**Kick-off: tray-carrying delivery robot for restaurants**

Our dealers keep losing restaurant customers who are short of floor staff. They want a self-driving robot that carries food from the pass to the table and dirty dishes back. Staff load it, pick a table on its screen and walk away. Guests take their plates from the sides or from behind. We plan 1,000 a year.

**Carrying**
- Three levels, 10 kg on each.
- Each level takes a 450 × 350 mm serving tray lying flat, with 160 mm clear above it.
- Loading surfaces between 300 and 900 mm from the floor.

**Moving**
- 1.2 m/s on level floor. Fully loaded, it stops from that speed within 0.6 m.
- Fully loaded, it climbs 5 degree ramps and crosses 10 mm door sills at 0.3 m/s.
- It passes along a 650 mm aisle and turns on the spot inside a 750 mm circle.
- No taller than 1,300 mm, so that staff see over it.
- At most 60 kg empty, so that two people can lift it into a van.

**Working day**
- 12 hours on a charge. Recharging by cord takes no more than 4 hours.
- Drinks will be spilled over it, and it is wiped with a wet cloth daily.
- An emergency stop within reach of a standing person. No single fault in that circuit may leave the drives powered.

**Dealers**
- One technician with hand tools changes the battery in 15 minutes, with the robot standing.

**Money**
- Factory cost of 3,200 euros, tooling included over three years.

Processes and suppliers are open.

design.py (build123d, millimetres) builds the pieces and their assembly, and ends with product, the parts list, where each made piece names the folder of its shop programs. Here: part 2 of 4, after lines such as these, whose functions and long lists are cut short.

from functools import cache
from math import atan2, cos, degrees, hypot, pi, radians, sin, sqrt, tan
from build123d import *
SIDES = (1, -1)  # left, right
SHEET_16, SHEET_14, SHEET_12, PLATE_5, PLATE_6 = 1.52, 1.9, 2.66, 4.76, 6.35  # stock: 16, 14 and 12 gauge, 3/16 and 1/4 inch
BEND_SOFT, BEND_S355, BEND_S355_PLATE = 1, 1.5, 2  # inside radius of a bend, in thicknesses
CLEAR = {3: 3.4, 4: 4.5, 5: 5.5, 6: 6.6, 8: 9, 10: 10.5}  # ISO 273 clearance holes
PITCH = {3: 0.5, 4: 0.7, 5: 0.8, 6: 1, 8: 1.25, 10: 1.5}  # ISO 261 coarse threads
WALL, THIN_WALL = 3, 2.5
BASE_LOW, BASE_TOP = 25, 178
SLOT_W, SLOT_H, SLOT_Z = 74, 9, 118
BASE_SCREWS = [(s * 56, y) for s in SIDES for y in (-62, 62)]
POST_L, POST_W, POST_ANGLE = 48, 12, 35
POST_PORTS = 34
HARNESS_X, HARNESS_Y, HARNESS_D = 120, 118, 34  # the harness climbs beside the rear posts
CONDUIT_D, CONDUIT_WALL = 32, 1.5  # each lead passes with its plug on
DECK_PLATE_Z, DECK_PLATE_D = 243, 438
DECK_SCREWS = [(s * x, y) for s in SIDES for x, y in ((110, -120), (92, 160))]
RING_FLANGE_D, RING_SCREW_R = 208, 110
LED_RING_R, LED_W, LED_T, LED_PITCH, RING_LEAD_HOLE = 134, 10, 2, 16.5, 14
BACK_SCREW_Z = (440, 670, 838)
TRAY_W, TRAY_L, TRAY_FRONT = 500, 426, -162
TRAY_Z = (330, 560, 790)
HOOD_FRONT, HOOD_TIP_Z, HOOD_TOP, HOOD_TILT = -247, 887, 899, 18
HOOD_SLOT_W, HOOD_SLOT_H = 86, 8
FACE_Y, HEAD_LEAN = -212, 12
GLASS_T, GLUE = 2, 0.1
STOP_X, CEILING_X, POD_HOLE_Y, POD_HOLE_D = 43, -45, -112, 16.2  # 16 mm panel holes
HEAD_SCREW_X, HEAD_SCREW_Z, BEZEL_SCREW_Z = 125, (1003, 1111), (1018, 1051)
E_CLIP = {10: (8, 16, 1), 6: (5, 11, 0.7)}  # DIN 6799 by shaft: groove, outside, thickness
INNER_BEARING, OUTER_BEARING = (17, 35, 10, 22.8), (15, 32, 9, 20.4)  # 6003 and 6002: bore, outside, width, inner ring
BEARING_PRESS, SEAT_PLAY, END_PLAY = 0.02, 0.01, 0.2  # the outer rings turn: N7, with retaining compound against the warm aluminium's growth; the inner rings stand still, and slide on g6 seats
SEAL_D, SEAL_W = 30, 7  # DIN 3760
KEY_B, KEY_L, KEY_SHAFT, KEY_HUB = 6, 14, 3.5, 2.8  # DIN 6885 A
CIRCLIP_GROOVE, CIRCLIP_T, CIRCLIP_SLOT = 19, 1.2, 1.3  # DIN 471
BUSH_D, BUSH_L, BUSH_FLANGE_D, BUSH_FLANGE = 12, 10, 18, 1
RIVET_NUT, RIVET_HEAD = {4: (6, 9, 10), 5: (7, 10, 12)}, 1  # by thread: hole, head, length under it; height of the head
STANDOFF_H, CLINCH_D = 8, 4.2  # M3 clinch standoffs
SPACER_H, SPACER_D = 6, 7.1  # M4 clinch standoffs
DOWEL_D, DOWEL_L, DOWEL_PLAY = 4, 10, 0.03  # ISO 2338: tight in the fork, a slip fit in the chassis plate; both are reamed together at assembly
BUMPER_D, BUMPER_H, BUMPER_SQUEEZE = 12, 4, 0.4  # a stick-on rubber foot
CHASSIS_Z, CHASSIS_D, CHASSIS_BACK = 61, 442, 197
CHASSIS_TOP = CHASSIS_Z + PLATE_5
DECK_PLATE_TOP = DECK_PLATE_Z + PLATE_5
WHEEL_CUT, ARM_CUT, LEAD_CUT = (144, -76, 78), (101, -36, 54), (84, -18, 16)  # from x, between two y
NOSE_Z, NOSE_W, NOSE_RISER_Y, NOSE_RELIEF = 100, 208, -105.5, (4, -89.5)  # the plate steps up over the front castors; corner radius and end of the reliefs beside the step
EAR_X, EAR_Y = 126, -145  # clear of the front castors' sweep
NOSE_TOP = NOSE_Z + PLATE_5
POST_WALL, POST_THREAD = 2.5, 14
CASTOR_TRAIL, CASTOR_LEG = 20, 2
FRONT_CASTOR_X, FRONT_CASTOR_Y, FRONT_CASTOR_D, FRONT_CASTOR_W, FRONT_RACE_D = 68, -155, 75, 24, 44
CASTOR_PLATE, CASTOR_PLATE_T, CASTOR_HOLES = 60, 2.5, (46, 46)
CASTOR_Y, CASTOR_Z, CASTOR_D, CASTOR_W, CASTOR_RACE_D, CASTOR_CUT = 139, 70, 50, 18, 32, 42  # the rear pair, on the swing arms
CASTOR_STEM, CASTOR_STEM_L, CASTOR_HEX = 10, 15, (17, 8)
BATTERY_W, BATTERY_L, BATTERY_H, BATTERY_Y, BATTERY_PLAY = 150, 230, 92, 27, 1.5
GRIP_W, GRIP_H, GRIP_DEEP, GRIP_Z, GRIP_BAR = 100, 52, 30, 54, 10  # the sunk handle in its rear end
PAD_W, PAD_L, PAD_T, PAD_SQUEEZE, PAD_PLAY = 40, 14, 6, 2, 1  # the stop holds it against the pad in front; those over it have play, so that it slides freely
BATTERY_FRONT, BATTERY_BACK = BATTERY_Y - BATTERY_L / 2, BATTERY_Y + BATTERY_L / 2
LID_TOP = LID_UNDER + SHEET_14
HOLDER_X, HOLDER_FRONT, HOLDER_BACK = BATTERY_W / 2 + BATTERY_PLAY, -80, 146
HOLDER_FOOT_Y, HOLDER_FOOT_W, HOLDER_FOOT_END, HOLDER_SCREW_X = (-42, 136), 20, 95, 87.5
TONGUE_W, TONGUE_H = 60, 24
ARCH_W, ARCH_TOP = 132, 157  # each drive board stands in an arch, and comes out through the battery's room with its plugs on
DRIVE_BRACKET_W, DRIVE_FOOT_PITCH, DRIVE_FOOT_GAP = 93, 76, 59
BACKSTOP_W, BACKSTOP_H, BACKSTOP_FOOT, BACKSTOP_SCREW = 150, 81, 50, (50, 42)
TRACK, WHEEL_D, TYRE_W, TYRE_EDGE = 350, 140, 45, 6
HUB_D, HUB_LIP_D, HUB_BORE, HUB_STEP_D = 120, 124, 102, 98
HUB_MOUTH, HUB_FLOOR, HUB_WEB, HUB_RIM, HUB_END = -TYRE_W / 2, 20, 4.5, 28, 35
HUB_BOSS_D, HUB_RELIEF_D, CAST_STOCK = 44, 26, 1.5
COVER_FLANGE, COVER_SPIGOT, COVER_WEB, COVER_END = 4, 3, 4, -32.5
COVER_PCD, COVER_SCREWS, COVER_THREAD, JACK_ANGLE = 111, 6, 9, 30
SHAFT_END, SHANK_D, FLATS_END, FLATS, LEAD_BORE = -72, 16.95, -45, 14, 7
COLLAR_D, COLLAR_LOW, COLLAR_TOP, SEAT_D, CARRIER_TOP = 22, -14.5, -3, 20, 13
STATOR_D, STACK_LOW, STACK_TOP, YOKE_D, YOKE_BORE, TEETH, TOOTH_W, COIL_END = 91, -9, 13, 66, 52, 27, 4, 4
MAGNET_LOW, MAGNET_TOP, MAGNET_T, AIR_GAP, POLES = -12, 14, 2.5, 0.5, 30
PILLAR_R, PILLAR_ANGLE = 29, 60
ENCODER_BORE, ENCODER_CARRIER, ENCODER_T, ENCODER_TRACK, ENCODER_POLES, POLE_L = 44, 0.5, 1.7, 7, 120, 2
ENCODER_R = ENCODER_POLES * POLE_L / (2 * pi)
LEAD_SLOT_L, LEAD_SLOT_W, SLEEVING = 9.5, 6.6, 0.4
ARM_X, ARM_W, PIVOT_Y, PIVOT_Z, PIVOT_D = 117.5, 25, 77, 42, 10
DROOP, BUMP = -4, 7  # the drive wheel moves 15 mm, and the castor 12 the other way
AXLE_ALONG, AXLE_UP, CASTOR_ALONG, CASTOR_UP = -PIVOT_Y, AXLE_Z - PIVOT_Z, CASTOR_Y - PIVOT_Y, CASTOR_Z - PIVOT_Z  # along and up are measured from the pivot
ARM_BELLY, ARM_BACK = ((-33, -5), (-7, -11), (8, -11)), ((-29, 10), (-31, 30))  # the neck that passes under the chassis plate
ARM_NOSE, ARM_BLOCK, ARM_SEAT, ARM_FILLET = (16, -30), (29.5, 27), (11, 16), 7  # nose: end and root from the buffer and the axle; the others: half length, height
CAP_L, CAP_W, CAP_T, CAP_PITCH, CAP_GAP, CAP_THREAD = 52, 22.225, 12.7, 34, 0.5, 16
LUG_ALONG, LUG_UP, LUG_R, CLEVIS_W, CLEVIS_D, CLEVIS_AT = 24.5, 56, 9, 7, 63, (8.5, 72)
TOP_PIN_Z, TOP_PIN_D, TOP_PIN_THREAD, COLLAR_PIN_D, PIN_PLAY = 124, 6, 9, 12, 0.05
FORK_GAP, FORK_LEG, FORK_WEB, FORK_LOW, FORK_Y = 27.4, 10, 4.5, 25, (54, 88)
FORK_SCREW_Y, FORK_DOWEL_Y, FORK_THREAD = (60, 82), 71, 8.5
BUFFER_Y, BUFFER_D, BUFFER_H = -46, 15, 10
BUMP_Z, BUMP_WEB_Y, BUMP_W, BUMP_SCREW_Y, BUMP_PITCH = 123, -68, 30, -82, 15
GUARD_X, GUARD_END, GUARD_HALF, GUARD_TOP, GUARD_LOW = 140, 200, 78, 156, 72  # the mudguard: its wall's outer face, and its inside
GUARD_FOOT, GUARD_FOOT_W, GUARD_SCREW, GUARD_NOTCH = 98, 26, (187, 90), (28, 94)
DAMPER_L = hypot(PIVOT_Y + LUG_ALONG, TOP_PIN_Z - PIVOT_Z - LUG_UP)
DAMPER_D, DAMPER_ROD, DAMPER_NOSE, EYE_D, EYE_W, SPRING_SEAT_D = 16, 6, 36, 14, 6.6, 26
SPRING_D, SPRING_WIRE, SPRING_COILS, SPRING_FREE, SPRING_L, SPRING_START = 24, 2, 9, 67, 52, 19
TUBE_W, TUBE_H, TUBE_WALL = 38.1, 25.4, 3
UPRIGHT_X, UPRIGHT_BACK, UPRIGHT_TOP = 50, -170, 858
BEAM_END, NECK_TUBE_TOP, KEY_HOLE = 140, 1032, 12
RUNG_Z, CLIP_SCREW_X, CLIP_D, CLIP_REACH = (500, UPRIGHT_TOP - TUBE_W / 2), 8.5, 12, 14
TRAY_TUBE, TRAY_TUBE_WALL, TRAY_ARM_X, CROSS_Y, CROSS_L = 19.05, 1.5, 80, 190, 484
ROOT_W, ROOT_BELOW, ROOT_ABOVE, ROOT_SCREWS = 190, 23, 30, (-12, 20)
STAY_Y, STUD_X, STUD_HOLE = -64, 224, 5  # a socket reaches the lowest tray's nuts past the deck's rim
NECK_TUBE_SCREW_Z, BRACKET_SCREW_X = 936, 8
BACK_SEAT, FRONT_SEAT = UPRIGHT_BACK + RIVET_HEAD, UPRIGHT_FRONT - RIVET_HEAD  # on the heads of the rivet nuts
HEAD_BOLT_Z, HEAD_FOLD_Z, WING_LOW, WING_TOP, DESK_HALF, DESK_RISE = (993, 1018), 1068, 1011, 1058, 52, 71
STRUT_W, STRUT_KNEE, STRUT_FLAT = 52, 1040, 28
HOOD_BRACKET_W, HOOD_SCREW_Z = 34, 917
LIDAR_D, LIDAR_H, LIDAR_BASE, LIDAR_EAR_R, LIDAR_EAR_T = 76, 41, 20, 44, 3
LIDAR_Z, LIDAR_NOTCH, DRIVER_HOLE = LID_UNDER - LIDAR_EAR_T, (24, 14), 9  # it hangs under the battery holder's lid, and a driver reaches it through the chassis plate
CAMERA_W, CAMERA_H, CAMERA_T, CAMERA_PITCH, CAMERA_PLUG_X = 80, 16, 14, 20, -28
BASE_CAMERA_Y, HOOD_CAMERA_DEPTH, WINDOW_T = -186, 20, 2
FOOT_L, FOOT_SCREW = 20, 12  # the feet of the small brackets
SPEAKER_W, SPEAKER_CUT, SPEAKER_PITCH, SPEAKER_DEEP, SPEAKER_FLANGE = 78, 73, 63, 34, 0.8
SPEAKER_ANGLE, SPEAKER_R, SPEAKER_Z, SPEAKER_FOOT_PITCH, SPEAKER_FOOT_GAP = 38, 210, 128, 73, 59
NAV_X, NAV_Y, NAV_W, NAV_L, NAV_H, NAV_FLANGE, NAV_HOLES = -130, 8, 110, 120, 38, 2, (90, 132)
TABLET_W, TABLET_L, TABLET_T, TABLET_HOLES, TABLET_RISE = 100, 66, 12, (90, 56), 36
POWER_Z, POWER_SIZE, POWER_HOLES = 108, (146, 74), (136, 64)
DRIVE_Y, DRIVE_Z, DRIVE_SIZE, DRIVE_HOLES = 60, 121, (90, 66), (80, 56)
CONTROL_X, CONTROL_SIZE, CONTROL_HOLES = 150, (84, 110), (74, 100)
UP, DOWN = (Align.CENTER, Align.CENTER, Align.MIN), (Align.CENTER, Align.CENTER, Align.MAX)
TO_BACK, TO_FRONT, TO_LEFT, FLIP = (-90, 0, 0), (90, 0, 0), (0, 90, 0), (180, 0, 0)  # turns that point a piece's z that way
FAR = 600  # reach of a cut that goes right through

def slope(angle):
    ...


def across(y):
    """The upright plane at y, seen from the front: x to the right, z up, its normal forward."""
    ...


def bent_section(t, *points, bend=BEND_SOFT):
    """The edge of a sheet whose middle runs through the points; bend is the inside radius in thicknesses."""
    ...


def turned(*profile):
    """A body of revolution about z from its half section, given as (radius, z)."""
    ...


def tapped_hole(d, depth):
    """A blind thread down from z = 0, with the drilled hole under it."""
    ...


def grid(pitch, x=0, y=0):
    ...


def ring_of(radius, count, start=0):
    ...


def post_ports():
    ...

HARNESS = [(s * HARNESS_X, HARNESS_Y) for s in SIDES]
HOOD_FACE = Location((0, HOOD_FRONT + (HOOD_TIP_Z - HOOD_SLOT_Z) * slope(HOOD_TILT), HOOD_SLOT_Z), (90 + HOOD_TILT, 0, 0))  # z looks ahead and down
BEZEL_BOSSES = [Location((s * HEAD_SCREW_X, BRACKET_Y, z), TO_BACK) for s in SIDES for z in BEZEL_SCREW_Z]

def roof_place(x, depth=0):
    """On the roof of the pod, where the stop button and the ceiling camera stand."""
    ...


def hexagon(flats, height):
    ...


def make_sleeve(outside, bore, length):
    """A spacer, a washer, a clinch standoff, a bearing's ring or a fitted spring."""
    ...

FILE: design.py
def make_e_clip(shaft):
    groove, outside, thickness = E_CLIP[shaft]
    with BuildPart() as clip:
        with BuildSketch():
            Circle(outside / 2)
            Circle(groove / 2, mode=Mode.SUBTRACT)
            Polygon((0.2 * groove, -0.42 * groove), (outside, -0.55 * groove), (outside, 0.55 * groove), (0.2 * groove, 0.42 * groove), align=None, mode=Mode.SUBTRACT)
        extrude(amount=thickness)
    return clip.part


def make_circlip():
    inner = CIRCLIP_GROOVE / 2
    with BuildPart() as ring:
        with BuildSketch():
            with Locations((0, 0.5)):
                Circle(inner + 2.1)
            with GridLocations(7.6, 0, 2, 1), Locations((0, -inner - 1.2)):
                Circle(2.1)
                Circle(1, mode=Mode.SUBTRACT)
            Circle(inner, mode=Mode.SUBTRACT)
            Rectangle(3.6, 2 * inner, align=(Align.CENTER, Align.MAX), mode=Mode.SUBTRACT)
        extrude(amount=CIRCLIP_T)
    return ring.part


def make_key():
    with BuildPart() as key:
        with BuildSketch():
            SlotOverall(KEY_L, KEY_B)
        extrude(amount=KEY_B)
    return key.part


def make_seal():
    r, out = SHANK_D / 2, SEAL_D / 2
    with BuildPart() as seal:
        add(turned((r + 1.5, 0), (out - 0.5, 0), (out, 0.7), (out, SEAL_W - 0.7), (out - 0.5, SEAL_W), (out - 1.8, SEAL_W), (out - 1.8, 2), (r + 2.2, 2), (r + 2.5, 6), (r + 1.6, 6.6), (r, 5), (r + 1.4, 2)))
    return seal.part


def make_bush():
    r, low = BUSH_D / 2, BUSH_FLANGE - BUSH_L
    with BuildPart() as bush:
        add(turned((PIVOT_D / 2, low), (r - 0.45, low), (r, low + 0.8), (r, 0), (BUSH_FLANGE_D / 2, 0), (BUSH_FLANGE_D / 2, BUSH_FLANGE), (PIVOT_D / 2, BUSH_FLANGE)))
    return bush.part


def make_shoulder_screw():
    """ISO 7379 6 x 16, M5; the shoulder ends at z = 0."""
    with BuildPart() as screw:
        add(turned((0, 20.5), (4.6, 20.5), (5, 20.1), (5, 16), (3, 16), (3, 0), (1.93, 0), (1.93, -2.4), (2.5, -2.4), (2.5, -9), (2, -9.5), (0, -9.5)))
        add(Pos(0, 0, 18.1) * hexagon(3, 3), mode=Mode.SUBTRACT)
    return screw.part


def make_buffer_stud():
    with BuildPart() as stud:
        Cylinder(2, 10, align=UP)
        Cylinder(BUFFER_D / 2 - 1, 1.5, align=DOWN)
    return stud.part


def make_buffer():
    with BuildPart() as rubber:
        Cone(0.42 * BUFFER_D, BUFFER_D / 2, BUFFER_H, align=DOWN)
        fillet(rubber.edges().group_by(Axis.Z)[0], 0.9)
        Cylinder(BUFFER_D / 2 - 1, 1.5, align=DOWN, mode=Mode.SUBTRACT)
    return rubber.part


def make_cable_clip():
    """A nylon P-clip: its screw is at the origin, the cables run along y."""
    with BuildPart() as clip:
        with BuildSketch(Plane.XZ):
            with Locations((CLIP_REACH, CLIP_D / 2 + 1.2)):
                Circle(CLIP_D / 2 + 1.2)
            Polygon((-5, 0), (CLIP_REACH, 0), (CLIP_REACH, 2.4), (-5, 2.4), align=None)
            with Locations((CLIP_REACH, CLIP_D / 2 + 1.2)):
                Circle(CLIP_D / 2, mode=Mode.SUBTRACT)
        extrude(amount=5, both=True)
        Cylinder(2.2, 10, mode=Mode.SUBTRACT)
    return clip.part


def make_tube_plug():
    bore = TRAY_TUBE - 2 * TRAY_TUBE_WALL
    with BuildPart() as plug:
        with BuildSketch():
            RectangleRounded(TRAY_TUBE - 0.4, TRAY_TUBE - 0.4, 2.5)
        extrude(amount=3)
        fillet(plug.edges().group_by(Axis.Z)[-1], 1.5)
        with BuildSketch():
            RectangleRounded(bore, bore, TRAY_TUBE_WALL)
            RectangleRounded(bore - 3, bore - 3, 1, mode=Mode.SUBTRACT)
        extrude(amount=-11)
    return plug.part


CASTOR_AXLE, FRONT_CASTOR_AXLE = [Location((CASTOR_TRAIL, 0, wheel / 2 - height), TO_BACK) for wheel, height in ((CASTOR_D, CASTOR_Z), (FRONT_CASTOR_D, NOSE_Z))]
CASTOR_CROWN, FRONT_CASTOR_CROWN, KINGPIN_D, CASTOR_AXLE_D = -15, -13, 10, 6


def castor_fork(axle, wheel_w, race_d, crown, race_top):
    """A swivel fork with its race and axle. A castor seats on z = 0 and trails toward +x."""
    half, r = wheel_w / 2 + 1 + CASTOR_LEG, 0.36 * race_d
    with BuildPart() as fork:
        with BuildSketch(Plane.XZ) as side:
            Polygon((-r, crown), (CASTOR_TRAIL - 7, axle.position.Z - 7), (CASTOR_TRAIL + 8, axle.position.Z - 7), (r, crown), align=None)
            fillet(side.vertices().group_by(Axis.Y)[0], 5)
        extrude(amount=half, both=True)
        with Locations((0, 0, crown - CASTOR_LEG)):
            Box(FAR, 2 * (half - CASTOR_LEG), FAR, align=DOWN, mode=Mode.SUBTRACT)
        with Locations((0, 0, crown)):
            Cylinder(race_d / 2, race_top - crown, align=UP)
            Cylinder(KINGPIN_D / 2 + 0.1, race_top - crown, align=UP, mode=Mode.SUBTRACT)
        with Locations(axle):
            Cylinder(CASTOR_AXLE_D / 2, 2 * half + 4)
    return fork.part


def castor_wheel(d, width):
    """About its axle; its ball bearings are left out"""
    with BuildPart() as wheel:
        Cylinder(d / 2, width)
        fillet(wheel.edges().filter_by(GeomType.CIRCLE), width / 4)
        with Locations(*[(0, 0, s * width / 2 - 2) for s in SIDES]):
            add(make_sleeve(0.7 * d, 0.4 * d, 4), mode=Mode.SUBTRACT)
        Hole(CASTOR_AXLE_D / 2 + 0.1)
    return wheel.part


def make_castor_stem():
    flats, height = CASTOR_HEX
    with BuildPart() as stem:
        add(turned((0, CASTOR_STEM_L), (CASTOR_STEM / 2 - 1, CASTOR_STEM_L), (CASTOR_STEM / 2, CASTOR_STEM_L - 1), (CASTOR_STEM / 2, 0), (0, 0)))
        add(Pos(0, 0, -height) * hexagon(flats, height))
        Cylinder(KINGPIN_D / 2, -CASTOR_CROWN - 0.2, align=DOWN)
    return stem.part


def make_castor_hood():
    return castor_fork(CASTOR_AXLE, CASTOR_W, CASTOR_RACE_D, CASTOR_CROWN, -CASTOR_HEX[1] - 0.2)


def make_castor_wheel():
    return castor_wheel(CASTOR_D, CASTOR_W)


def make_front_castor_plate():
    with BuildPart() as plate:
        with BuildSketch():
            RectangleRounded(CASTOR_PLATE, CASTOR_PLATE, 6)
            with Locations(*grid(CASTOR_HOLES)):
                Circle(CLEAR[6] / 2, mode=Mode.SUBTRACT)
        extrude(amount=-CASTOR_PLATE_T)
        Cylinder(FRONT_RACE_D / 2, 2 * CASTOR_PLATE_T, align=DOWN)
        Cylinder(KINGPIN_D / 2, -FRONT_CASTOR_CROWN - 0.2, align=DOWN)
    return plate.part


def make_front_castor_fork():
    return castor_fork(FRONT_CASTOR_AXLE, FRONT_CASTOR_W, FRONT_RACE_D, FRONT_CASTOR_CROWN, -2 * CASTOR_PLATE_T - 0.2)


def make_front_castor_wheel():
    return castor_wheel(FRONT_CASTOR_D, FRONT_CASTOR_W)


# ---------------------------------------------------------------- chassis

FRONT_CASTORS = [Location((s * FRONT_CASTOR_X, FRONT_CASTOR_Y, NOSE_Z), (0, 0, 90)) for s in SIDES]
REAR_CASTORS = [Location((s * ARM_X, CASTOR_Y, CASTOR_Z), (0, 0, 90)) for s in SIDES]
FORKS = [Pos(s * ARM_X, 0, CHASSIS_Z) for s in SIDES]
FORK_HOLES = [(s * (FORK_GAP + FORK_LEG) / 2, y) for y in FORK_SCREW_Y for s in SIDES]
FORK_DOWELS = [(s * (FORK_GAP + FORK_LEG) / 2, FORK_DOWEL_Y) for s in SIDES]
BUMP_BRACKETS = [Location((s * ARM_X, BUMP_WEB_Y, CHASSIS_TOP), (0, 0, 180)) for s in SIDES]
BUMP_HOLES = [(s * BUMP_PITCH / 2, BUMP_WEB_Y - BUMP_SCREW_Y) for s in SIDES]
GUARDS = [Location((0, 0, CHASSIS_TOP), (0, 0, 90 - 90 * s)) for s in SIDES]
GUARD_HOLES = [(GUARD_SCREW[0], s * GUARD_SCREW[1]) for s in SIDES]
HOLDER_HOLES = [(s * HOLDER_SCREW_X, y) for s in SIDES for y in HOLDER_FOOT_Y]
CAMERA_BRACKET = Pos(0, BASE_CAMERA_Y, NOSE_TOP)
CAMERA_FOOT_HOLES = [(s * CAMERA_PITCH / 2, FOOT_SCREW) for s in SIDES]
SPEAKER_BRACKETS = [Rot(0, 0, 180 - s * SPEAKER_ANGLE) * Pos(0, -SPEAKER_R, CHASSIS_TOP) for s in SIDES]
SPEAKER_FOOT_HOLES = [(s * SPEAKER_FOOT_PITCH / 2, FOOT_SCREW) for s in SIDES]
LIDAR_HOLES = ring_of(LIDAR_EAR_R, 4, 45)
DRIVE_BRACKETS = [Location((s * HOLDER_X, DRIVE_Y, CHASSIS_TOP), (0, 0, -90 * s)) for s in SIDES]
DRIVE_FOOT_HOLES = [(s * DRIVE_FOOT_PITCH / 2, FOOT_SCREW) for s in SIDES]
BACKSTOP = Pos(0, BATTERY_BACK, CHASSIS_TOP)
BACKSTOP_HOLES = [(s * BACKSTOP_SCREW[0], BACKSTOP_SCREW[1]) for s in SIDES]
TONGUE_Y = BATTERY_FRONT - PAD_T + PAD_SQUEEZE


def spots(places, holes, z=0):
    """The holes of a piece, at each of its places."""
    return [place * Pos(x, y, z) for place in places for x, y in holes]


def plan(places):
    return [tuple(place.position)[:2] for place in places]


def make_chassis_plate():
    """It lies on z = 0. Its nose steps up over the front castors, and each swing arm dips under a bridge that carries its fork."""
    t, rise, (relief_r, relief_end) = PLATE_5, NOSE_Z - CHASSIS_Z, NOSE_RELIEF
    root = relief_end - relief_r
    feet = spots(BUMP_BRACKETS, BUMP_HOLES) + spots(GUARDS, GUARD_HOLES) + spots(SPEAKER_BRACKETS, SPEAKER_FOOT_HOLES) + spots([BACKSTOP], BACKSTOP_HOLES)
    holes = {CLEAR[6]: post_ports(), DRIVER_HOLE: LIDAR_HOLES, 5: HOLDER_HOLES + plan(feet), CLEAR[5]: plan(spots(FORKS, FORK_HOLES)),
             CLEAR[4]: plan(spots(DRIVE_BRACKETS, DRIVE_FOOT_HOLES)), DOWEL_D + DOWEL_PLAY: plan(spots(FORKS, FORK_DOWELS)), 4: [(s * ARM_X, BUFFER_Y) for s in SIDES]}
    with BuildPart() as nose:
        with BuildSketch(Plane.YZ):
            add(bent_section(t, (root, t / 2), (NOSE_RISER_Y, t / 2), (NOSE_RISER_Y, rise + t / 2), (-CHASSIS_D / 2 - 1, rise + t / 2), bend=BEND_S355_PLATE))
        extrude(amount=NOSE_W / 2, both=True)
        Cylinder(CHASSIS_D / 2, 2 * NOSE_Z, rotation=(0, 0, 90), mode=Mode.INTERSECT)
        fillet(nose.edges().filter_by(Axis.Z).filter_by(lambda e: e.center().Y < FRONT_CASTOR_Y and abs(e.center().X) > 1), 5)
        for d, places in ((6, spots(FRONT_CASTORS, grid(CASTOR_HOLES))), (5, spots([CAMERA_BRACKET], CAMERA_FOOT_HOLES))):
            with Locations(*[(x, y, rise) for x, y in plan(places)]):
                Cylinder(d / 2, t, align=UP, mode=Mode.SUBTRACT)
    with BuildPart() as plate:
        with BuildSketch() as outline:
            Circle(CHASSIS_D / 2)
            with Locations((0, CHASSIS_BACK)):
                Rectangle(FAR, FAR, align=(Align.CENTER, Align.MIN), mode=Mode.SUBTRACT)
            half = [(EAR_X, root), (EAR_X, EAR_Y), (FAR, EAR_Y), (FAR, -FAR)]
            Polygon(*[(-x, y) for x, y in half], *half[::-1], align=None, mode=Mode.SUBTRACT)
            for x, front, back in (WHEEL_CUT, ARM_CUT, LEAD_CUT):
                with Locations(*[(s * (x + CHASSIS_D / 4), (front + back) / 2) for s in SIDES]):
                    Rectangle(CHASSIS_D / 2, back - front, mode=Mode.SUBTRACT)
            with Locations(*plan(REAR_CASTORS)):
                Circle(CASTOR_CUT / 2, mode=Mode.SUBTRACT)
                Rectangle(ARM_W + 3, CASTOR_Y - FORK_Y[1], align=(Align.CENTER, Align.MAX), mode=Mode.SUBTRACT)
            fillet(outline.vertices(), 3)
            with Locations(*[(s * (NOSE_W / 2 + EAR_X) / 2, relief_end) for s in SIDES]):
                RectangleRounded(EAR_X - NOSE_W / 2, 4 * relief_r, relief_r, align=(Align.CENTER, Align.MAX), mode=Mode.SUBTRACT)
            for d, places in holes.items():
                with Locations(*places):
                    Circle(d / 2, mode=Mode.SUBTRACT)
        extrude(amount=t)
        add(nose.part)
    return plate.part


POST_H = DECK_PLATE_Z - CHASSIS_TOP


def post_section():
    """An extruded blade with two screw ports and a hollow between them."""
    with BuildSketch() as section:
        SlotOverall(POST_L, POST_W)
        RectangleRounded(POST_PORTS - POST_W, POST_W - 2 * POST_WALL, 1.5, mode=Mode.SUBTRACT)
        with GridLocations(POST_PORTS, 0, 2, 1):
            Circle((6 - PITCH[6]) / 2, mode=Mode.SUBTRACT)
    return section.sketch


def make_post():
    with BuildPart() as post:
        extrude(post_section(), POST_H)
        with Locations(*[(s * POST_PORTS / 2, 0, z) for s in SIDES for z in (0, POST_H)]):
            Cylinder(3, 2 * POST_THREAD, mode=Mode.SUBTRACT)
    return post.part


def make_conduit():
    return make_sleeve(CONDUIT_D, CONDUIT_D - 2 * CONDUIT_WALL, DECK_PLATE_TOP + 3 - BASE_TOP)


def make_battery():
    with BuildPart() as pack:
        Box(BATTERY_W, BATTERY_L, BATTERY_H, align=UP)
        fillet(pack.edges(), 3)
        with BuildSketch(across(BATTERY_L / 2)):
            with Locations((0, GRIP_Z)):
                RectangleRounded(GRIP_W, GRIP_H, 8)
        extrude(amount=GRIP_DEEP, mode=Mode.SUBTRACT)
        with Locations(Location((0, (BATTERY_L - GRIP_BAR) / 2 - 0.5, GRIP_Z), TO_LEFT)):
            Cylinder(GRIP_BAR / 2, GRIP_W)
    return pack.part


def make_battery_holder():
    """A hat over the battery, open behind, with a tongue in front. It stands on z = 0, and carries the lidar and the base shell."""
    t = SHEET_14
    side, top, end = HOLDER_X + t / 2, LID_TOP - CHASSIS_TOP - t / 2, TONGUE_Y - t / 2
    with BuildPart() as holder:
        with BuildSketch(across(HOLDER_BACK)):
            with Locations((0, top)):
                Rectangle(2 * side - 3 * t, t)
            for s in SIDES:
                add(bent_section(t, (s * (side - 4 * t), top), (s * side, top), (s * side, t / 2), (s * HOLDER_FOOT_END, t / 2)))
        extrude(amount=HOLDER_BACK - HOLDER_FRONT)
        with BuildSketch(Plane.YZ):
            add(bent_section(t, (HOLDER_FRONT + t, top), (end, top), (end, top - TONGUE_H)))
        extrude(amount=TONGUE_W / 2, both=True)
        with BuildSketch(Plane.YZ):
            with Locations((DRIVE_Y, ARCH_TOP - CHASSIS_TOP)):
                RectangleRounded(ARCH_W, FAR, 1.5, align=(Align.CENTER, Align.MAX))
        extrude(amount=FAR, both=True, mode=Mode.SUBTRACT)
        with BuildSketch():  # four feet are left of the flanges
            Rectangle(FAR, FAR)
            with Locations(*[(0, y) for y in HOLDER_FOOT_Y]):
                Rectangle(FAR, HOLDER_FOOT_W, mode=Mode.SUBTRACT)
        extrude(amount=3 * t, both=True, mode=Mode.SUBTRACT)
        with BuildSketch(Plane.XY.offset(top)):  # for the lidar and its plug
            Circle(LIDAR_D / 2 + 0.5)
            with Locations((-LIDAR_D / 2, 0)):
                RectangleRounded(*LIDAR_NOTCH, 3)
        extrude(amount=t, both=True, mode=Mode.SUBTRACT)
        for d, places, z in ((CLEAR[5], HOLDER_HOLES, 0), (SPACER_D, BASE_SCREWS, top), (CLINCH_D, LIDAR_HOLES, top)):
            with Locations(*[(x, y, z) for x, y in places]):
                Cylinder(d / 2, 3 * t, mode=Mode.SUBTRACT)
    return holder.part


def make_battery_pad():
    with BuildPart() as pad:
        with BuildSketch():
            RectangleRounded(PAD_W, PAD_L, 4)
        extrude(amount=PAD_T)
    return pad.part


def angle_bracket(width, height, foot_holes, corner, foot=FOOT_L, hole=CLEAR[5], gap=0):
    """An L of 14 gauge: the front of its web lies on y = 0, its foot points back; a gap parts the foot in two."""
    t = SHEET_14
    with BuildPart() as bracket:
        with BuildSketch(Plane.YZ):
            add(bent_section(t, (t / 2, height), (t / 2, t / 2), (foot, t / 2)))
        extrude(amount=width / 2, both=True)
        if gap:
            Box(gap, FAR, 8 * t, mode=Mode.SUBTRACT)
        fillet(bracket.edges().filter_by(Axis.Y).group_by(Axis.Z)[-1], corner)
        fillet(bracket.edges().filter_by(Axis.Z).group_by(Axis.Y)[-1], 3)
        with Locations(*foot_holes):
            Cylinder(hole / 2, 3 * t, mode=Mode.SUBTRACT)
    return bracket.part


def board_holes(pitch, z):
    """On a bracket's web, for the clinch standoffs of a board whose middle stands z above the floor."""
    return spots([Location((0, 0, z - CHASSIS_TOP), TO_BACK)], grid(pitch))


def make_battery_stop():
    """It shuts the battery in, and carries the power board."""
    with BuildPart() as bracket:
        add(angle_bracket(BACKSTOP_W, BACKSTOP_H, BACKSTOP_HOLES, 4, BACKSTOP_FOOT))
        with Locations(*board_holes(POWER_HOLES, POWER_Z)):
            Cylinder(CLINCH_D / 2, 3 * SHEET_14, mode=Mode.SUBTRACT)
    return bracket.part


def make_drive_bracket():
    """Screwed from below, in an arch of the battery holder."""
    with BuildPart() as bracket:
        add(angle_bracket(DRIVE_BRACKET_W, ARCH_TOP - 1.5 - CHASSIS_TOP, DRIVE_FOOT_HOLES, 3, hole=SPACER_D, gap=DRIVE_FOOT_GAP))
        with Locations(*board_holes(DRIVE_HOLES, DRIVE_Z)):
            Cylinder(CLINCH_D / 2, 3 * SHEET_14, mode=Mode.SUBTRACT)
    return bracket.part


def make_camera_bracket():
    with BuildPart() as bracket:
        add(angle_bracket(2 * CAMERA_PITCH, SLOT_Z - NOSE_TOP + CAMERA_H / 2, CAMERA_FOOT_HOLES, 3))
        with Locations(*[Location((s * CAMERA_PITCH / 2, 0, SLOT_Z - NOSE_TOP), TO_FRONT) for s in SIDES]):
            Cylinder(CLEAR[3] / 2, 3 * SHEET_14, mode=Mode.SUBTRACT)
    return bracket.part


SPEAKER_SEAT = Location((0, 0, SPEAKER_Z - CHASSIS_TOP), TO_FRONT)


def make_speaker_bracket():
    """It straddles the rear castor."""
    half = SPEAKER_W / 2 + 4
    with BuildPart() as bracket:
        add(angle_bracket(2 * half, SPEAKER_Z - CHASSIS_TOP + half, SPEAKER_FOOT_HOLES, 8, gap=SPEAKER_FOOT_GAP))
        with Locations(SPEAKER_SEAT):
            Cylinder(SPEAKER_CUT / 2, 3 * SHEET_14, mode=Mode.SUBTRACT)
            with GridLocations(SPEAKER_PITCH, SPEAKER_PITCH, 2, 2):
                Cylinder(1.5, 3 * SHEET_14, mode=Mode.SUBTRACT)
    return bracket.part


def make_window(width, height):
    with BuildPart() as window:
        with BuildSketch():
            RectangleRounded(width, height, 2)
        extrude(amount=WINDOW_T)
    return window.part


def make_base_window():
    return make_window(SLOT_W + 8, SLOT_H + 6)


def make_hood_window():
    return make_window(HOOD_SLOT_W + 10, HOOD_SLOT_H + 4)


# ---------------------------------------------------------------- hub motor

COVER_OUT = HUB_MOUTH - COVER_FLANGE
COVER_IN = HUB_MOUTH + COVER_SPIGOT
INNER_BEARING_Z = COLLAR_LOW - INNER_BEARING[2]
SHOULDER_Z, SHAFT_TIP = HUB_FLOOR - END_PLAY, HUB_FLOOR + OUTER_BEARING[2]
KEY_Z, LEAD_SLOT_Z = (COLLAR_TOP + CARRIER_TOP) / 2, (COLLAR_LOW + COLLAR_TOP) / 2
COVER_HOLES = ring_of(COVER_PCD / 2, COVER_SCREWS)
JACK_HOLES = ring_of(COVER_PCD / 2, 2, JACK_ANGLE)  # two of its screws lift the cover off here
PILLARS = ring_of(PILLAR_R, 3, PILLAR_ANGLE)


def shaft_profile():
    """From the inboard end outward, without the circlip's groove."""
    shank, collar, seat, inner, outer = SHANK_D / 2, COLLAR_D / 2, SEAT_D / 2, (INNER_BEARING[0] - SEAT_PLAY) / 2, (OUTER_BEARING[0] - SEAT_PLAY) / 2
    return [(shank - 1, SHAFT_END), (shank, SHAFT_END + 2), (shank, INNER_BEARING_Z), (inner, INNER_BEARING_Z), (inner, COLLAR_LOW), (collar, COLLAR_LOW), (collar, COLLAR_TOP),
            (seat, COLLAR_TOP), (seat, SHOULDER_Z - 0.5), (seat - 0.5, SHOULDER_Z), (outer, SHOULDER_Z), (outer, SHAFT_TIP - 0.8), (outer - 0.5, SHAFT_TIP)]


LEAD_BORE_END = LEAD_SLOT_Z + LEAD_SLOT_L / 2


def make_motor_shaft():
    """It stands still: the flats take the torque, and the leads leave through its bore."""
    with BuildPart() as shaft:
        add(turned((LEAD_BORE / 2, SHAFT_END + 0.5), (LEAD_BORE / 2 + 0.5, SHAFT_END), *shaft_profile(), (0, SHAFT_TIP), (0, LEAD_BORE_END + LEAD_BORE / 2 * slope(20)), (LEAD_BORE / 2, LEAD_BORE_END)))
        add(Pos(0, 0, CARRIER_TOP) * make_sleeve(COLLAR_D, CIRCLIP_GROOVE, CIRCLIP_SLOT), mode=Mode.SUBTRACT)
        with Locations(*[(s * (FLATS / 2 + 5), 0, FLATS_END) for s in SIDES]):
            Box(10, COLLAR_D, FLATS_END - SHAFT_END, align=DOWN, mode=Mode.SUBTRACT)
        for floor, z, length, width in ((SEAT_D / 2 - KEY_SHAFT, KEY_Z, KEY_L, KEY_B), (0, LEAD_SLOT_Z, LEAD_SLOT_L, LEAD_SLOT_W)):
            with BuildSketch(Plane.YZ.offset(floor)):
                with Locations((0, z)):
                    SlotOverall(length, width, rotation=90)
            extrude(amount=COLLAR_D, mode=Mode.SUBTRACT)
    return shaft.part


def make_window_sleeve():
    """A short length of sleeving that lines the shaft's window."""
    with BuildPart() as sleeve:
        with BuildSketch(Plane.YZ.offset(COLLAR_D / 2)):
            with Locations((0, LEAD_SLOT_Z)):
                SlotOverall(LEAD_SLOT_L - GLUE, LEAD_SLOT_W - GLUE, rotation=90)
                SlotOverall(LEAD_SLOT_L - 2 * SLEEVING, LEAD_SLOT_W - 2 * SLEEVING, rotation=90, mode=Mode.SUBTRACT)
        extrude(amount=-6)
    return sleeve.part


def hub_body(stock=0):
    """The hub; with stock, its casting, drafted from the outer rim."""
    bore, step, seat, relief, boss_r = HUB_BORE / 2, HUB_STEP_D / 2, (OUTER_BEARING[1] - BEARING_PRESS) / 2, HUB_RELIEF_D / 2, HUB_BOSS_D / 2
    web, lean = HUB_FLOOR + HUB_WEB, slope(3)
    if stock:
        lip, mouth, rim = HUB_LIP_D / 2 + stock, HUB_MOUTH - stock, HUB_RIM + stock
        fitted = [(relief + (SHAFT_TIP + 1.5 - HUB_FLOOR) * lean, HUB_FLOOR), (step - (HUB_FLOOR - MAGNET_TOP) * lean, HUB_FLOOR), (step, MAGNET_TOP), (bore - stock + 0.3, mouth),
                  (HUB_D / 2 + stock, mouth), (lip, rim), (bore + 4, rim)]
    else:
        fitted = [(relief + 1.5 * lean, SHAFT_TIP), (seat, SHAFT_TIP), (seat, HUB_FLOOR + 0.5), (seat + 0.5, HUB_FLOOR), (step - (HUB_FLOOR - MAGNET_TOP) * lean, HUB_FLOOR), (step, MAGNET_TOP),
                  (bore, MAGNET_TOP), (bore, HUB_MOUTH + 0.5), (bore + 0.5, HUB_MOUTH), (HUB_D / 2 - 0.5, HUB_MOUTH), (HUB_D / 2, HUB_MOUTH + 0.5), (HUB_D / 2, -HUB_MOUTH),
                  (HUB_LIP_D / 2, -HUB_MOUTH), (HUB_LIP_D / 2, HUB_RIM - 0.5), (HUB_LIP_D / 2 - 0.5, HUB_RIM)]
    with BuildPart() as hub:
        with BuildSketch(Plane.XZ) as half:
            Polygon((0, SHAFT_TIP + 1.5), (relief, SHAFT_TIP + 1.5), *fitted, (bore + 4 - CAST_STOCK, HUB_RIM), (bore + 4 - CAST_STOCK - HUB_RIM + web, web),
                    (boss_r, web), (boss_r - (HUB_END - web) * 2 * lean, HUB_END), (0, HUB_END), align=None)
            fillet(half.vertices().filter_by(lambda v: v.X > 1 and (round(v.Y, 2) in (web, HUB_END) or (round(v.Y, 2) == HUB_FLOOR and v.X > boss_r))), 3)
        revolve(axis=Axis.Z)
    return hub.part


def make_hub():
    with BuildPart() as hub:
        add(hub_body())
        with Locations(*[Location((x, y, HUB_MOUTH), FLIP) for x, y in COVER_HOLES]):
            add(tapped_hole(4, COVER_THREAD), mode=Mode.SUBTRACT)
    return hub.part


def cover_body(stock=0):
    """The cover; with stock, its casting."""
    spigot, rim, boss_r, seat, seal = HUB_BORE / 2 - 0.02, HUB_LIP_D / 2, (ENCODER_BORE - GLUE) / 2, (INNER_BEARING[1] - BEARING_PRESS) / 2, SEAL_D / 2
    web, nose = COVER_IN - COVER_WEB, seal + 5
    if stock:
        inside = [(nose + stock, COVER_END - stock), (seal - stock, COVER_END - stock), (seal - stock + 0.8, COLLAR_LOW + stock), (boss_r + stock, COLLAR_LOW + stock), (boss_r + stock + 1, COVER_IN + stock),
                  (spigot + stock, COVER_IN + stock), (spigot + stock + 1, HUB_MOUTH + stock), (rim + stock, HUB_MOUTH + stock), (rim + stock + 0.4, COVER_OUT - stock), (spigot - 2, COVER_OUT - stock)]
    else:
        inside = [(nose - 0.5, COVER_END), (seal + 0.5, COVER_END), (seal, COVER_END + 0.5), (seal, INNER_BEARING_Z), (seat, INNER_BEARING_Z), (seat, COLLAR_LOW - 0.5), (seat + 0.5, COLLAR_LOW),
                  (boss_r - 0.5, COLLAR_LOW), (boss_r, COLLAR_LOW - 0.5), (boss_r, COVER_IN), (spigot - 0.5, COVER_IN), (spigot, COVER_IN - 0.5), (spigot, HUB_MOUTH), (rim, HUB_MOUTH), (rim, COVER_OUT)]
    with BuildPart() as cover:
        add(turned(*inside, (spigot - 2 - CAST_STOCK, COVER_OUT), (spigot - 2 - CAST_STOCK - web + COVER_OUT, web), (nose + 7, web), (nose + 4, COVER_OUT),
                   *([(nose + stock + 0.5, COVER_OUT - stock - 1)] if stock else [(nose, COVER_OUT), (nose, COVER_END + 0.5)])))
    return cover.part


def make_motor_cover():
    with BuildPart() as cover:
        add(cover_body())
        with Locations(*[(x, y, HUB_MOUTH) for x, y in COVER_HOLES]):
            Hole(CLEAR[4] / 2)
        with Locations(*[(x, y, HUB_MOUTH) for x, y in JACK_HOLES]):
            Hole(2)
    return cover.part


def make_encoder_ring():
    """A steel disc, centred on the cover's boss, whose magnetic track runs 0.5 under the sensor."""
    bore, inner, outer = ENCODER_BORE / 2, ENCODER_R - ENCODER_TRACK / 2, ENCODER_R + ENCODER_TRACK / 2
    with BuildPart() as ring:
        add(turned((bore, 0), (outer, 0), (outer, ENCODER_T), (inner, ENCODER_T), (inner, ENCODER_CARRIER), (bore, ENCODER_CARRIER)))
    return ring.part


def make_tyre():
    with BuildPart() as tyre:
        with BuildSketch(Plane.XZ) as section:
            with Locations((HUB_D / 2 + GLUE / 2, 0)):
                Rectangle((WHEEL_D - HUB_D - GLUE) / 2, TYRE_W - GLUE, align=(Align.MIN, Align.CENTER))
            fillet(section.vertices().group_by(Axis.X)[-1], TYRE_EDGE)
        revolve(axis=Axis.Z)
    return tyre.part

def make_stator():
    """The laminated stack on its keyed carrier, with three pillars for the sensor board; drawn as one solid"""
    with BuildPart() as stator:
        with BuildSketch(Plane.XY.offset(STACK_LOW)):
            Circle(STATOR_D / 2)
            Circle(STATOR_D / 2 - 1.5, mode=Mode.SUBTRACT)
            with PolarLocations(STATOR_D / 2, TEETH, 180 / TEETH):
                Rectangle(4, 2, mode=Mode.SUBTRACT)
            with PolarLocations((STATOR_D + YOKE_D) / 4 - 1, TEETH):
                Rectangle((STATOR_D - YOKE_D) / 2, TOOTH_W)
            Circle(YOKE_D / 2)
            Circle(YOKE_BORE / 2, mode=Mode.SUBTRACT)
        extrude(amount=STACK_TOP - STACK_LOW)
        add(turned((SEAT_D / 2 + 0.02, COLLAR_TOP), (16, COLLAR_TOP), (16, KEY_Z - 2), (YOKE_BORE / 2, KEY_Z - 2), (YOKE_BORE / 2, KEY_Z + 2), (16, KEY_Z + 2), (16, CARRIER_TOP), (SEAT_D / 2 + 0.02, CARRIER_TOP)))
        Box(SEAT_D / 2 + KEY_HUB, KEY_B, FAR, align=(Align.MIN, Align.CENTER, Align.CENTER), mode=Mode.SUBTRACT)
        with Locations(*[(x, y, COLLAR_LOW) for x, y in PILLARS]):
            Cylinder(2.8, STACK_LOW - COLLAR_LOW, align=UP)
            Cylinder(1.5, 6, align=UP, mode=Mode.SUBTRACT)
    return stator.part


def make_winding():
    """A coil on each tooth, and the ring that links them."""
    height = STACK_TOP - STACK_LOW
    with BuildPart() as coil:
        with BuildSketch(Plane.YZ.offset(YOKE_D / 2 + 0.5)):
            with Locations((0, (STACK_TOP + STACK_LOW) / 2)):
                SlotOverall(height + 2 * COIL_END, TOOTH_W + 3, rotation=90)
                Rectangle(TOOTH_W, height, mode=Mode.SUBTRACT)
        extrude(amount=(STATOR_D - YOKE_D) / 2 - 2.5)
    with BuildPart() as winding:
        with PolarLocations(0, TEETH):
            add(coil.part)
        add(Pos(0, 0, STACK_TOP + 0.5) * make_sleeve(YOKE_D + 4, YOKE_D - 1, 1.5))
    return winding.part


def make_magnet_ring():
    inner = STATOR_D / 2 + AIR_GAP
    with BuildPart() as ring:
        with BuildSketch(Plane.XY.offset(MAGNET_LOW)):
            Circle(HUB_BORE / 2 - GLUE / 2)
            Circle(inner + MAGNET_T, mode=Mode.SUBTRACT)
            with PolarLocations(inner, POLES):
                Rectangle(MAGNET_T + 0.5, 8.6, align=(Align.MIN, Align.CENTER))
        extrude(amount=MAGNET_TOP - MAGNET_LOW)
    return ring.part


# ---------------------------------------------------------------- suspension

PAD_UP = AXLE_UP - FLATS / 2 + CAP_GAP


def nose_face(z, angle):
    """Tip and root of a face of the arm's nose, which lies level at the height z when the arm has swung by the angle."""
    return [(along, (z - PIVOT_Z) / cos(radians(angle)) + along * slope(angle)) for along in (BUFFER_Y - PIVOT_Y - ARM_NOSE[0], AXLE_ALONG + ARM_NOSE[1])]


def arm_corners():
    """From the nose along its underside to the castor's seat, and back over the damper's lug."""
    (block, block_h), (seat, seat_h), (keel_along, keel_up) = ARM_BLOCK, ARM_SEAT, ARM_BELLY[-1]
    return [*nose_face(CHASSIS_TOP + BUFFER_H, DROOP), (AXLE_ALONG - CAP_L / 2, PAD_UP), (AXLE_ALONG + block, PAD_UP), *ARM_BELLY,
            (keel_along + CASTOR_UP - keel_up, CASTOR_UP), (CASTOR_ALONG + seat, CASTOR_UP), (CASTOR_ALONG + seat, CASTOR_UP + seat_h),
            (LUG_ALONG + 2 * LUG_R, CASTOR_UP + seat_h), (LUG_ALONG + LUG_R - 2, LUG_UP + LUG_R), (LUG_ALONG - LUG_R, LUG_UP + LUG_R), (LUG_ALONG - LUG_R, BUSH_D + 1), *ARM_BACK,
            (AXLE_ALONG + block, PAD_UP + block_h), (AXLE_ALONG - block / 2, PAD_UP + block_h), *nose_face(BUMP_Z - BUFFER_H, BUMP)[::-1]]


def arm_outline():
    corners = arm_corners()
    ends = [corners[0], corners[2], corners[-1]] + [corner for corner in corners if corner[0] > CASTOR_ALONG]
    with BuildSketch() as outline:
        Polygon(*corners, align=None)
        for radius, places in ((1.5, ends), (ARM_FILLET, [corner for corner in corners if corner not in ends])):
            fillet(outline.vertices().filter_by(lambda v: any(hypot(v.X - x, v.Y - y) < 0.01 for x, y in places)), radius)
    return outline.sketch


def make_swing_arm():
    """Its pivot is the z axis, and its castor's end points along x; the same piece serves both sides."""
    with BuildPart() as arm:
        extrude(arm_outline(), ARM_W / 2, both=True)
        Cylinder(BUSH_D / 2, ARM_W, mode=Mode.SUBTRACT)
        chamfer(arm.edges().filter_by(GeomType.CIRCLE).filter_by(lambda e: abs(e.radius - BUSH_D / 2) < 0.01), 0.4)
        with Locations((AXLE_ALONG, AXLE_UP)):  # seat of the motor shaft's flat
            Box(INNER_BEARING[0] + 0.1, FLATS, ARM_W, mode=Mode.SUBTRACT)
        with Locations(*[Location((AXLE_ALONG + s * CAP_PITCH / 2, PAD_UP), TO_FRONT) for s in SIDES]):
            add(tapped_hole(8, CAP_THREAD), mode=Mode.SUBTRACT)
        with Locations(Location((CASTOR_ALONG, CASTOR_UP), TO_BACK)):  # thread for the castor's stem
            Cylinder(CASTOR_STEM / 2, ARM_SEAT[1], align=UP, mode=Mode.SUBTRACT)
        with Locations(CLEVIS_AT):  # fork for the damper's eye
            Cylinder(CLEVIS_D / 2, CLEVIS_W, mode=Mode.SUBTRACT)
        with Locations((LUG_ALONG, LUG_UP)):  # ISO 7379 shoulder screw
            Cylinder(3.01, ARM_W, align=UP, mode=Mode.SUBTRACT)
            Cylinder(2.5, ARM_W, align=DOWN, mode=Mode.SUBTRACT)
    return arm.part


def make_axle_cap():
    with BuildPart() as cap:
        Box(CAP_L, CAP_W, CAP_T, align=UP)
        with GridLocations(CAP_PITCH, 0, 2, 1):
            Hole(CLEAR[8] / 2)
    return cap.part


FORK_W = FORK_GAP + 2 * FORK_LEG


def fork_section():
    """An extruded channel, open above; the tops of its legs lie on the origin."""
    with BuildSketch() as section:
        Rectangle(FORK_W, CHASSIS_Z - FORK_LOW, align=(Align.CENTER, Align.MAX))
        Rectangle(FORK_GAP, CHASSIS_Z - FORK_LOW - FORK_WEB, align=(Align.CENTER, Align.MAX), mode=Mode.SUBTRACT)
        fillet(section.vertices().group_by(Axis.Y)[0], 3)
    return section.sketch


def make_pivot_fork():
    """Both legs are reamed in one pass, and two dowels keep it square to the chassis plate, so that the wheel runs straight."""
    with BuildPart() as fork:
        with BuildSketch(across(FORK_Y[1])):
            add(fork_section())
        extrude(amount=FORK_Y[1] - FORK_Y[0])
        with Locations(Location((0, PIVOT_Y, PIVOT_Z - CHASSIS_Z), TO_LEFT)):
            Cylinder(PIVOT_D / 2, FORK_W, mode=Mode.SUBTRACT)
        with Locations(*FORK_HOLES):
            add(tapped_hole(5, FORK_THREAD), mode=Mode.SUBTRACT)
        with Locations(*FORK_DOWELS):
            add(turned((0, 0), (0, -DOWEL_L + 1.3), (DOWEL_D / 2, -DOWEL_L + 2), (DOWEL_D / 2, 0)), mode=Mode.SUBTRACT)
    return fork.part


def make_mudguard():
    """A hat over the drive wheel. Its wall keeps the tyre's spray off the boards, and carries the damper's pin. It stands on z = 0, the axle at y = 0."""
    t = SHEET_14
    side, top, wall, low = GUARD_HALF + t / 2, GUARD_TOP - CHASSIS_TOP + t / 2, GUARD_X - t / 2, GUARD_LOW - CHASSIS_TOP
    with BuildPart() as guard:
        with BuildSketch(Plane.YZ.offset(GUARD_END)):
            with Locations((0, top)):
                Rectangle(2 * side - 3 * t, t)
            for s in SIDES:
                add(bent_section(t, (s * (side - 4 * t), top), (s * side, top), (s * side, t / 2), (s * GUARD_FOOT, t / 2)))
        extrude(amount=GUARD_X + 2 * t - GUARD_END)
        with Locations((GUARD_END - GUARD_FOOT_W, 0)):  # the feet stand outboard of the posts
            Box(FAR, FAR, 6 * t, align=(Align.MAX, Align.CENTER, Align.CENTER), mode=Mode.SUBTRACT)
        with BuildSketch(Plane.XZ):
            add(bent_section(t, (GUARD_X + 3 * t, top), (wall, top), (wall, low)))
        extrude(amount=GUARD_HALF - 1.5 * t, both=True)
        with BuildSketch(Plane.YZ.offset(wall)):
            RectangleRounded(GUARD_NOTCH[0], 2 * (GUARD_NOTCH[1] - CHASSIS_TOP), 10)  # for the motor shaft
            with Locations((0, TOP_PIN_Z - CHASSIS_TOP)):
                Circle(CLEAR[5] / 2)
        extrude(amount=t, both=True, mode=Mode.SUBTRACT)
        with Locations(*GUARD_HOLES):
            Cylinder(CLEAR[5] / 2, 3 * t, mode=Mode.SUBTRACT)
    return guard.part


PIN_GRIP, PIN_HEAD, PIN_TAIL = FORK_W + 0.3, 2.5, 3.5
EYE_GRIP = EYE_W + 0.4
PIN_COLLAR = GUARD_X - SHEET_14 - ARM_X - EYE_GRIP / 2


def pin_profile(d, grip, head_d, head):
    """From the tip to the top of the head, whose underside is z = 0; without the clip's groove."""
    r, tip = (d - PIN_PLAY) / 2, -grip - PIN_TAIL
    return [(r - 0.8, tip), (r, tip + 0.8), (r, 0), (head_d / 2, 0), (head_d / 2, head)]


def clevis_pin(d, grip, head_d, head):
    groove, _, clip = E_CLIP[d]
    with BuildPart() as pin:
        add(turned((0, -grip - PIN_TAIL), *pin_profile(d, grip, head_d, head), (0, head)))
        add(Pos(0, 0, -grip - clip - 0.05) * make_sleeve(2 * d, groove, clip + 0.05), mode=Mode.SUBTRACT)
    return pin.part


PIVOT_PIN, DAMPER_PIN = (PIVOT_D, PIN_GRIP, PIVOT_D + 4, PIN_HEAD), (TOP_PIN_D, EYE_GRIP, COLLAR_PIN_D, PIN_COLLAR)


def make_pivot_pin():
    return clevis_pin(*PIVOT_PIN)


def make_damper_pin():
    """Its long head is screwed to the mudguard's wall."""
    with BuildPart() as pin:
        add(clevis_pin(*DAMPER_PIN))
        add(Pos(0, 0, PIN_COLLAR) * tapped_hole(5, TOP_PIN_THREAD), mode=Mode.SUBTRACT)
    return pin.part


def make_bump_bracket():
    """A Z over the arm's nose, for the upper buffer; the front of its web lies on y = 0."""
    t, top, reach = SHEET_12, BUMP_Z - CHASSIS_TOP + SHEET_12 / 2, BUMP_WEB_Y - BUFFER_Y
    with BuildPart() as bracket:
        with BuildSketch(Plane.YZ):
            add(bent_section(t, (reach - 9, top), (t / 2, top), (t / 2, t / 2), (BUMP_HOLES[0][1] + 8, t / 2), bend=BEND_S355))
        extrude(amount=BUMP_W / 2, both=True)
        ends = bracket.edges().filter_by(Axis.Z).group_by(Axis.Y)
        fillet(ends[0] + ends[-1], 3)
        with Locations(*BUMP_HOLES):
            Cylinder(CLEAR[5] / 2, 3 * t, mode=Mode.SUBTRACT)
        with Locations((0, reach, top)):
            Cylinder(CLEAR[4] / 2, 3 * t, mode=Mode.SUBTRACT)
    return bracket.part


def damper_eye(z):
    with BuildPart() as eye:
        with BuildSketch(Plane.YZ):
            with Locations((0, z)):
                Circle(EYE_D / 2)
                Circle(TOP_PIN_D / 2 + 0.03, mode=Mode.SUBTRACT)
        extrude(amount=EYE_W / 2, both=True)
    return eye.part


def make_damper_rod():
    """The damper stands along z on its lower eye."""
    r = DAMPER_ROD / 2
    with BuildPart() as rod:
        add(turned((0, 5), (r, 5), (r, SPRING_START - 3), (SPRING_SEAT_D / 2, SPRING_START - 3), (SPRING_SEAT_D / 2, SPRING_START), (SPRING_D / 2 - SPRING_WIRE - 0.4, SPRING_START),
                   (SPRING_D / 2 - SPRING_WIRE - 0.8, SPRING_START + 3), (r, SPRING_START + 3), (r, DAMPER_NOSE + 24), (0, DAMPER_NOSE + 24)))
        add(damper_eye(0))
    return rod.part


def make_damper_body():
    r, guide = DAMPER_D / 2, DAMPER_ROD / 2 + 0.04
    with BuildPart() as body:
        add(turned((guide, DAMPER_NOSE), (r - 1, DAMPER_NOSE), (r, DAMPER_NOSE + 1), (r, DAMPER_L - 12), (3, DAMPER_L - 9), (3, DAMPER_L - 5), (0, DAMPER_L - 5), (0, DAMPER_NOSE + 34), (guide, DAMPER_NOSE + 34)))
        add(damper_eye(DAMPER_L))
    return body.part


def make_preload_ring():
    with BuildPart() as ring:
        add(make_sleeve(SPRING_SEAT_D, DAMPER_D, 6))
        with PolarLocations(SPRING_SEAT_D / 2, 6):
            Box(2, 3, 20, mode=Mode.SUBTRACT)
    return ring.part


def make_spring():
    return make_sleeve(SPRING_D, SPRING_D - 2 * SPRING_WIRE, SPRING_L)


# ---------------------------------------------------------------- upright frame

NAV_SCREWS = grid(NAV_HOLES, NAV_X, NAV_Y)
RING_SCREWS = ring_of(RING_SCREW_R, 4, 45)
RING_LEAD = ring_of(LED_RING_R, 1, -35)[0]
RUNG_L = 2 * UPRIGHT_X - TUBE_W


def make_deck_plate():
    holes = {HARNESS_D: HARNESS, RING_LEAD_HOLE: [RING_LEAD], CLEAR[6]: post_ports(), 4: DECK_SCREWS + RING_SCREWS + NAV_SCREWS, 3: grid(CONTROL_HOLES, CONTROL_X)}
    with BuildPart() as plate:
        with BuildSketch():
            Circle(DECK_PLATE_D / 2)
            for d, places in holes.items():
                with Locations(*places):
                    Circle(d / 2, mode=Mode.SUBTRACT)
        extrude(amount=PLATE_5)
    return plate.part


def box_tube(length, holes=(), w=TUBE_W, h=TUBE_H, wall=TUBE_WALL):
    """Along z from 0, w wide along x. A hole is (diameter, x, z, side), through the front (-1) or the back (1) wall."""
    with BuildPart() as tube:
        with BuildSketch():
            RectangleRounded(w, h, 2 * wall)
            RectangleRounded(w - 2 * wall, h - 2 * wall, wall, mode=Mode.SUBTRACT)
        extrude(amount=length)
        for d, x, z, side in holes:
            with Locations(Location((x, side * h / 2, z), TO_BACK)):
                Cylinder(d / 2, 4 * wall, mode=Mode.SUBTRACT)
    return tube.part


UPRIGHT_HOLES = [(d, 0, z + dz - DECK_PLATE_TOP, side) for z in TRAY_Z for dz in ROOT_SCREWS for d, side in ((CLEAR[6], 1), (KEY_HOLE, -1))]
UPRIGHT_HOLES += [(RIVET_NUT[4][0], 0, z - DECK_PLATE_TOP, 1) for z in BACK_SCREW_Z]
RUNG_HOLES = [(RIVET_NUT[4][0], 0, RUNG_L / 2 + s * CLIP_SCREW_X, -1) for s in SIDES]
NECK_TUBE_HOLES = [(RIVET_NUT[5][0], s * BRACKET_SCREW_X, z - UPRIGHT_TOP, -1) for z in (HOOD_SCREW_Z, *HEAD_BOLT_Z) for s in SIDES]
NECK_TUBE_HOLES += [(RIVET_NUT[d][0], 0, z - UPRIGHT_TOP, 1) for d, z in zip((4, 5, 5), (NECK_TUBE_SCREW_Z, *HEAD_BOLT_Z))]


def make_upright():
    return box_tube(UPRIGHT_TOP - DECK_PLATE_TOP, UPRIGHT_HOLES)


def make_beam():
    return box_tube(BEAM_END - UPRIGHT_BACK)


def make_rung():
    return box_tube(RUNG_L, RUNG_HOLES)


def make_neck_tube():
    return box_tube(NECK_TUBE_TOP - UPRIGHT_TOP, NECK_TUBE_HOLES)


HOOD_CAMERA = HOOD_FACE * Pos(0, 0, -HOOD_CAMERA_DEPTH)
HOOD_BRACKET_SCREWS = [Location((s * BRACKET_SCREW_X, FRONT_SEAT, HOOD_SCREW_Z), TO_FRONT) for s in SIDES]
CAMERA_HOLES = [(s * CAMERA_PITCH / 2, 0) for s in SIDES]


def make_hood_bracket():
    """A Z from the neck tube to the back of the camera that looks down."""
    t = SHEET_14
    low, knee = [(HOOD_CAMERA * Pos(0, up, -t / 2)).position for up in (-CAMERA_H / 2, CAMERA_H / 2 + 3)]
    web = FRONT_SEAT - t / 2
    with BuildPart() as bracket:
        with BuildSketch(Plane.YZ):
            add(bent_section(t, (low.Y, low.Z), (knee.Y, knee.Z), (web, knee.Z + (web - knee.Y) * slope(HOOD_TILT)), (web, HOOD_SCREW_Z + 8)))
        extrude(amount=HOOD_BRACKET_W / 2, both=True)
        for d, places in ((CLEAR[5], HOOD_BRACKET_SCREWS), (CLEAR[3], spots([HOOD_CAMERA], CAMERA_HOLES))):
            with Locations(*places):
                Cylinder(d / 2, 3 * t, mode=Mode.SUBTRACT)
    return bracket.part


HEAD_BOLTS = [Location((s * BRACKET_SCREW_X, FRONT_SEAT, z), TO_FRONT) for z in HEAD_BOLT_Z for s in SIDES]
STRUT_BOLTS = [Location((0, BACK_SEAT, z), TO_BACK) for z in HEAD_BOLT_Z]
STRUT_TOP = roof_place(0, WALL + BUMPER_H - BUMPER_SQUEEZE).position.Z
HEAD_DESK = Location((0, FRONT_SEAT - SHEET_12 / 2, HEAD_FOLD_Z), (-90 - HEAD_LEAN, 0, 0)) * Rot(0, 0, 180) * Pos(0, TABLET_RISE, -SHEET_12 / 2)  # its front face; z looks back, y up


def make_head_bracket():
    """On the neck tube: its wings hold the bezel, and the desk that leans back carries the screen computer."""
    t, y, low, wing = SHEET_12, FRONT_SEAT - SHEET_12 / 2, HEAD_BOLT_Z[0] - 8, HEAD_SCREW_X + 6
    top = (y + DESK_RISE * sin(radians(HEAD_LEAN)), HEAD_FOLD_Z + DESK_RISE * cos(radians(HEAD_LEAN)))
    with BuildPart() as bracket:
        with BuildSketch(Plane.YZ):
            add(bent_section(t, (y, low), (y, HEAD_FOLD_Z), top, bend=BEND_S355))
        extrude(amount=wing, both=True)
        with BuildSketch(across(FRONT_SEAT)):  # cut back above the wings, and below them, where the harness passes
            for half, z, edge in ((DESK_HALF, WING_TOP, Align.MIN), (TUBE_W / 2, WING_LOW, Align.MAX)):
                with Locations(*[(s * (half + wing), z) for s in SIDES]):
                    RectangleRounded(2 * wing, 2 * wing, 4, align=(Align.CENTER, edge))
        extrude(amount=DESK_RISE, both=True, mode=Mode.SUBTRACT)
        fillet(bracket.edges().filter_by(lambda e: abs(e.center().X) > wing - 1 and e.length < 2 * t), 3)
        for d, places in ((CLEAR[5], HEAD_BOLTS), (CLEAR[3], BEZEL_BOSSES), (CLINCH_D, spots([HEAD_DESK], grid(TABLET_HOLES)))):
            with Locations(*places):
                Cylinder(d / 2, 3 * t, mode=Mode.SUBTRACT)
    return bracket.part


def make_head_strut():
    """From the neck tube to under the head's roof: it takes the blow on the stop button."""
    t = SHEET_12
    y, top = BACK_SEAT + t / 2, STRUT_TOP - t / 2
    with BuildPart() as strut:
        with BuildSketch(Plane.YZ):
            add(bent_section(t, (y, HEAD_BOLT_Z[0] - 8), (y, STRUT_KNEE), (POD_HOLE_Y - STRUT_FLAT / 2, top), (POD_HOLE_Y + STRUT_FLAT / 2, top), bend=BEND_S355))
        extrude(amount=STRUT_W / 2, both=True)
        with Locations(*STRUT_BOLTS):
            Cylinder(CLEAR[5] / 2, 3 * t, mode=Mode.SUBTRACT)
    return strut.part


# ---------------------------------------------------------------- trays

TRAY_Y = TRAY_FRONT + TRAY_L / 2
ROOT_BACK = UPRIGHT_BACK + PLATE_6
TRAY_STUDS = [(s * STUD_X, y) for s in SIDES for y in (STAY_Y, CROSS_Y)]  # under the mat
ROOT_HOLES = [(s * UPRIGHT_X, z) for s in SIDES for z in ROOT_SCREWS]
STAY_ROOT = TRAY_ARM_X + TRAY_TUBE / 2
STUD_HOLES = ((STUD_HOLE, 1), (KEY_HOLE, -1))  # the nuts go in from below, and clamp the upper wall alone
TRAY_STAY_HOLES = [(d, 0, STUD_X - STAY_ROOT, side) for d, side in STUD_HOLES]
TRAY_BAR_HOLES = [(d, 0, CROSS_L / 2 + s * STUD_X, side) for s in SIDES for d, side in STUD_HOLES]
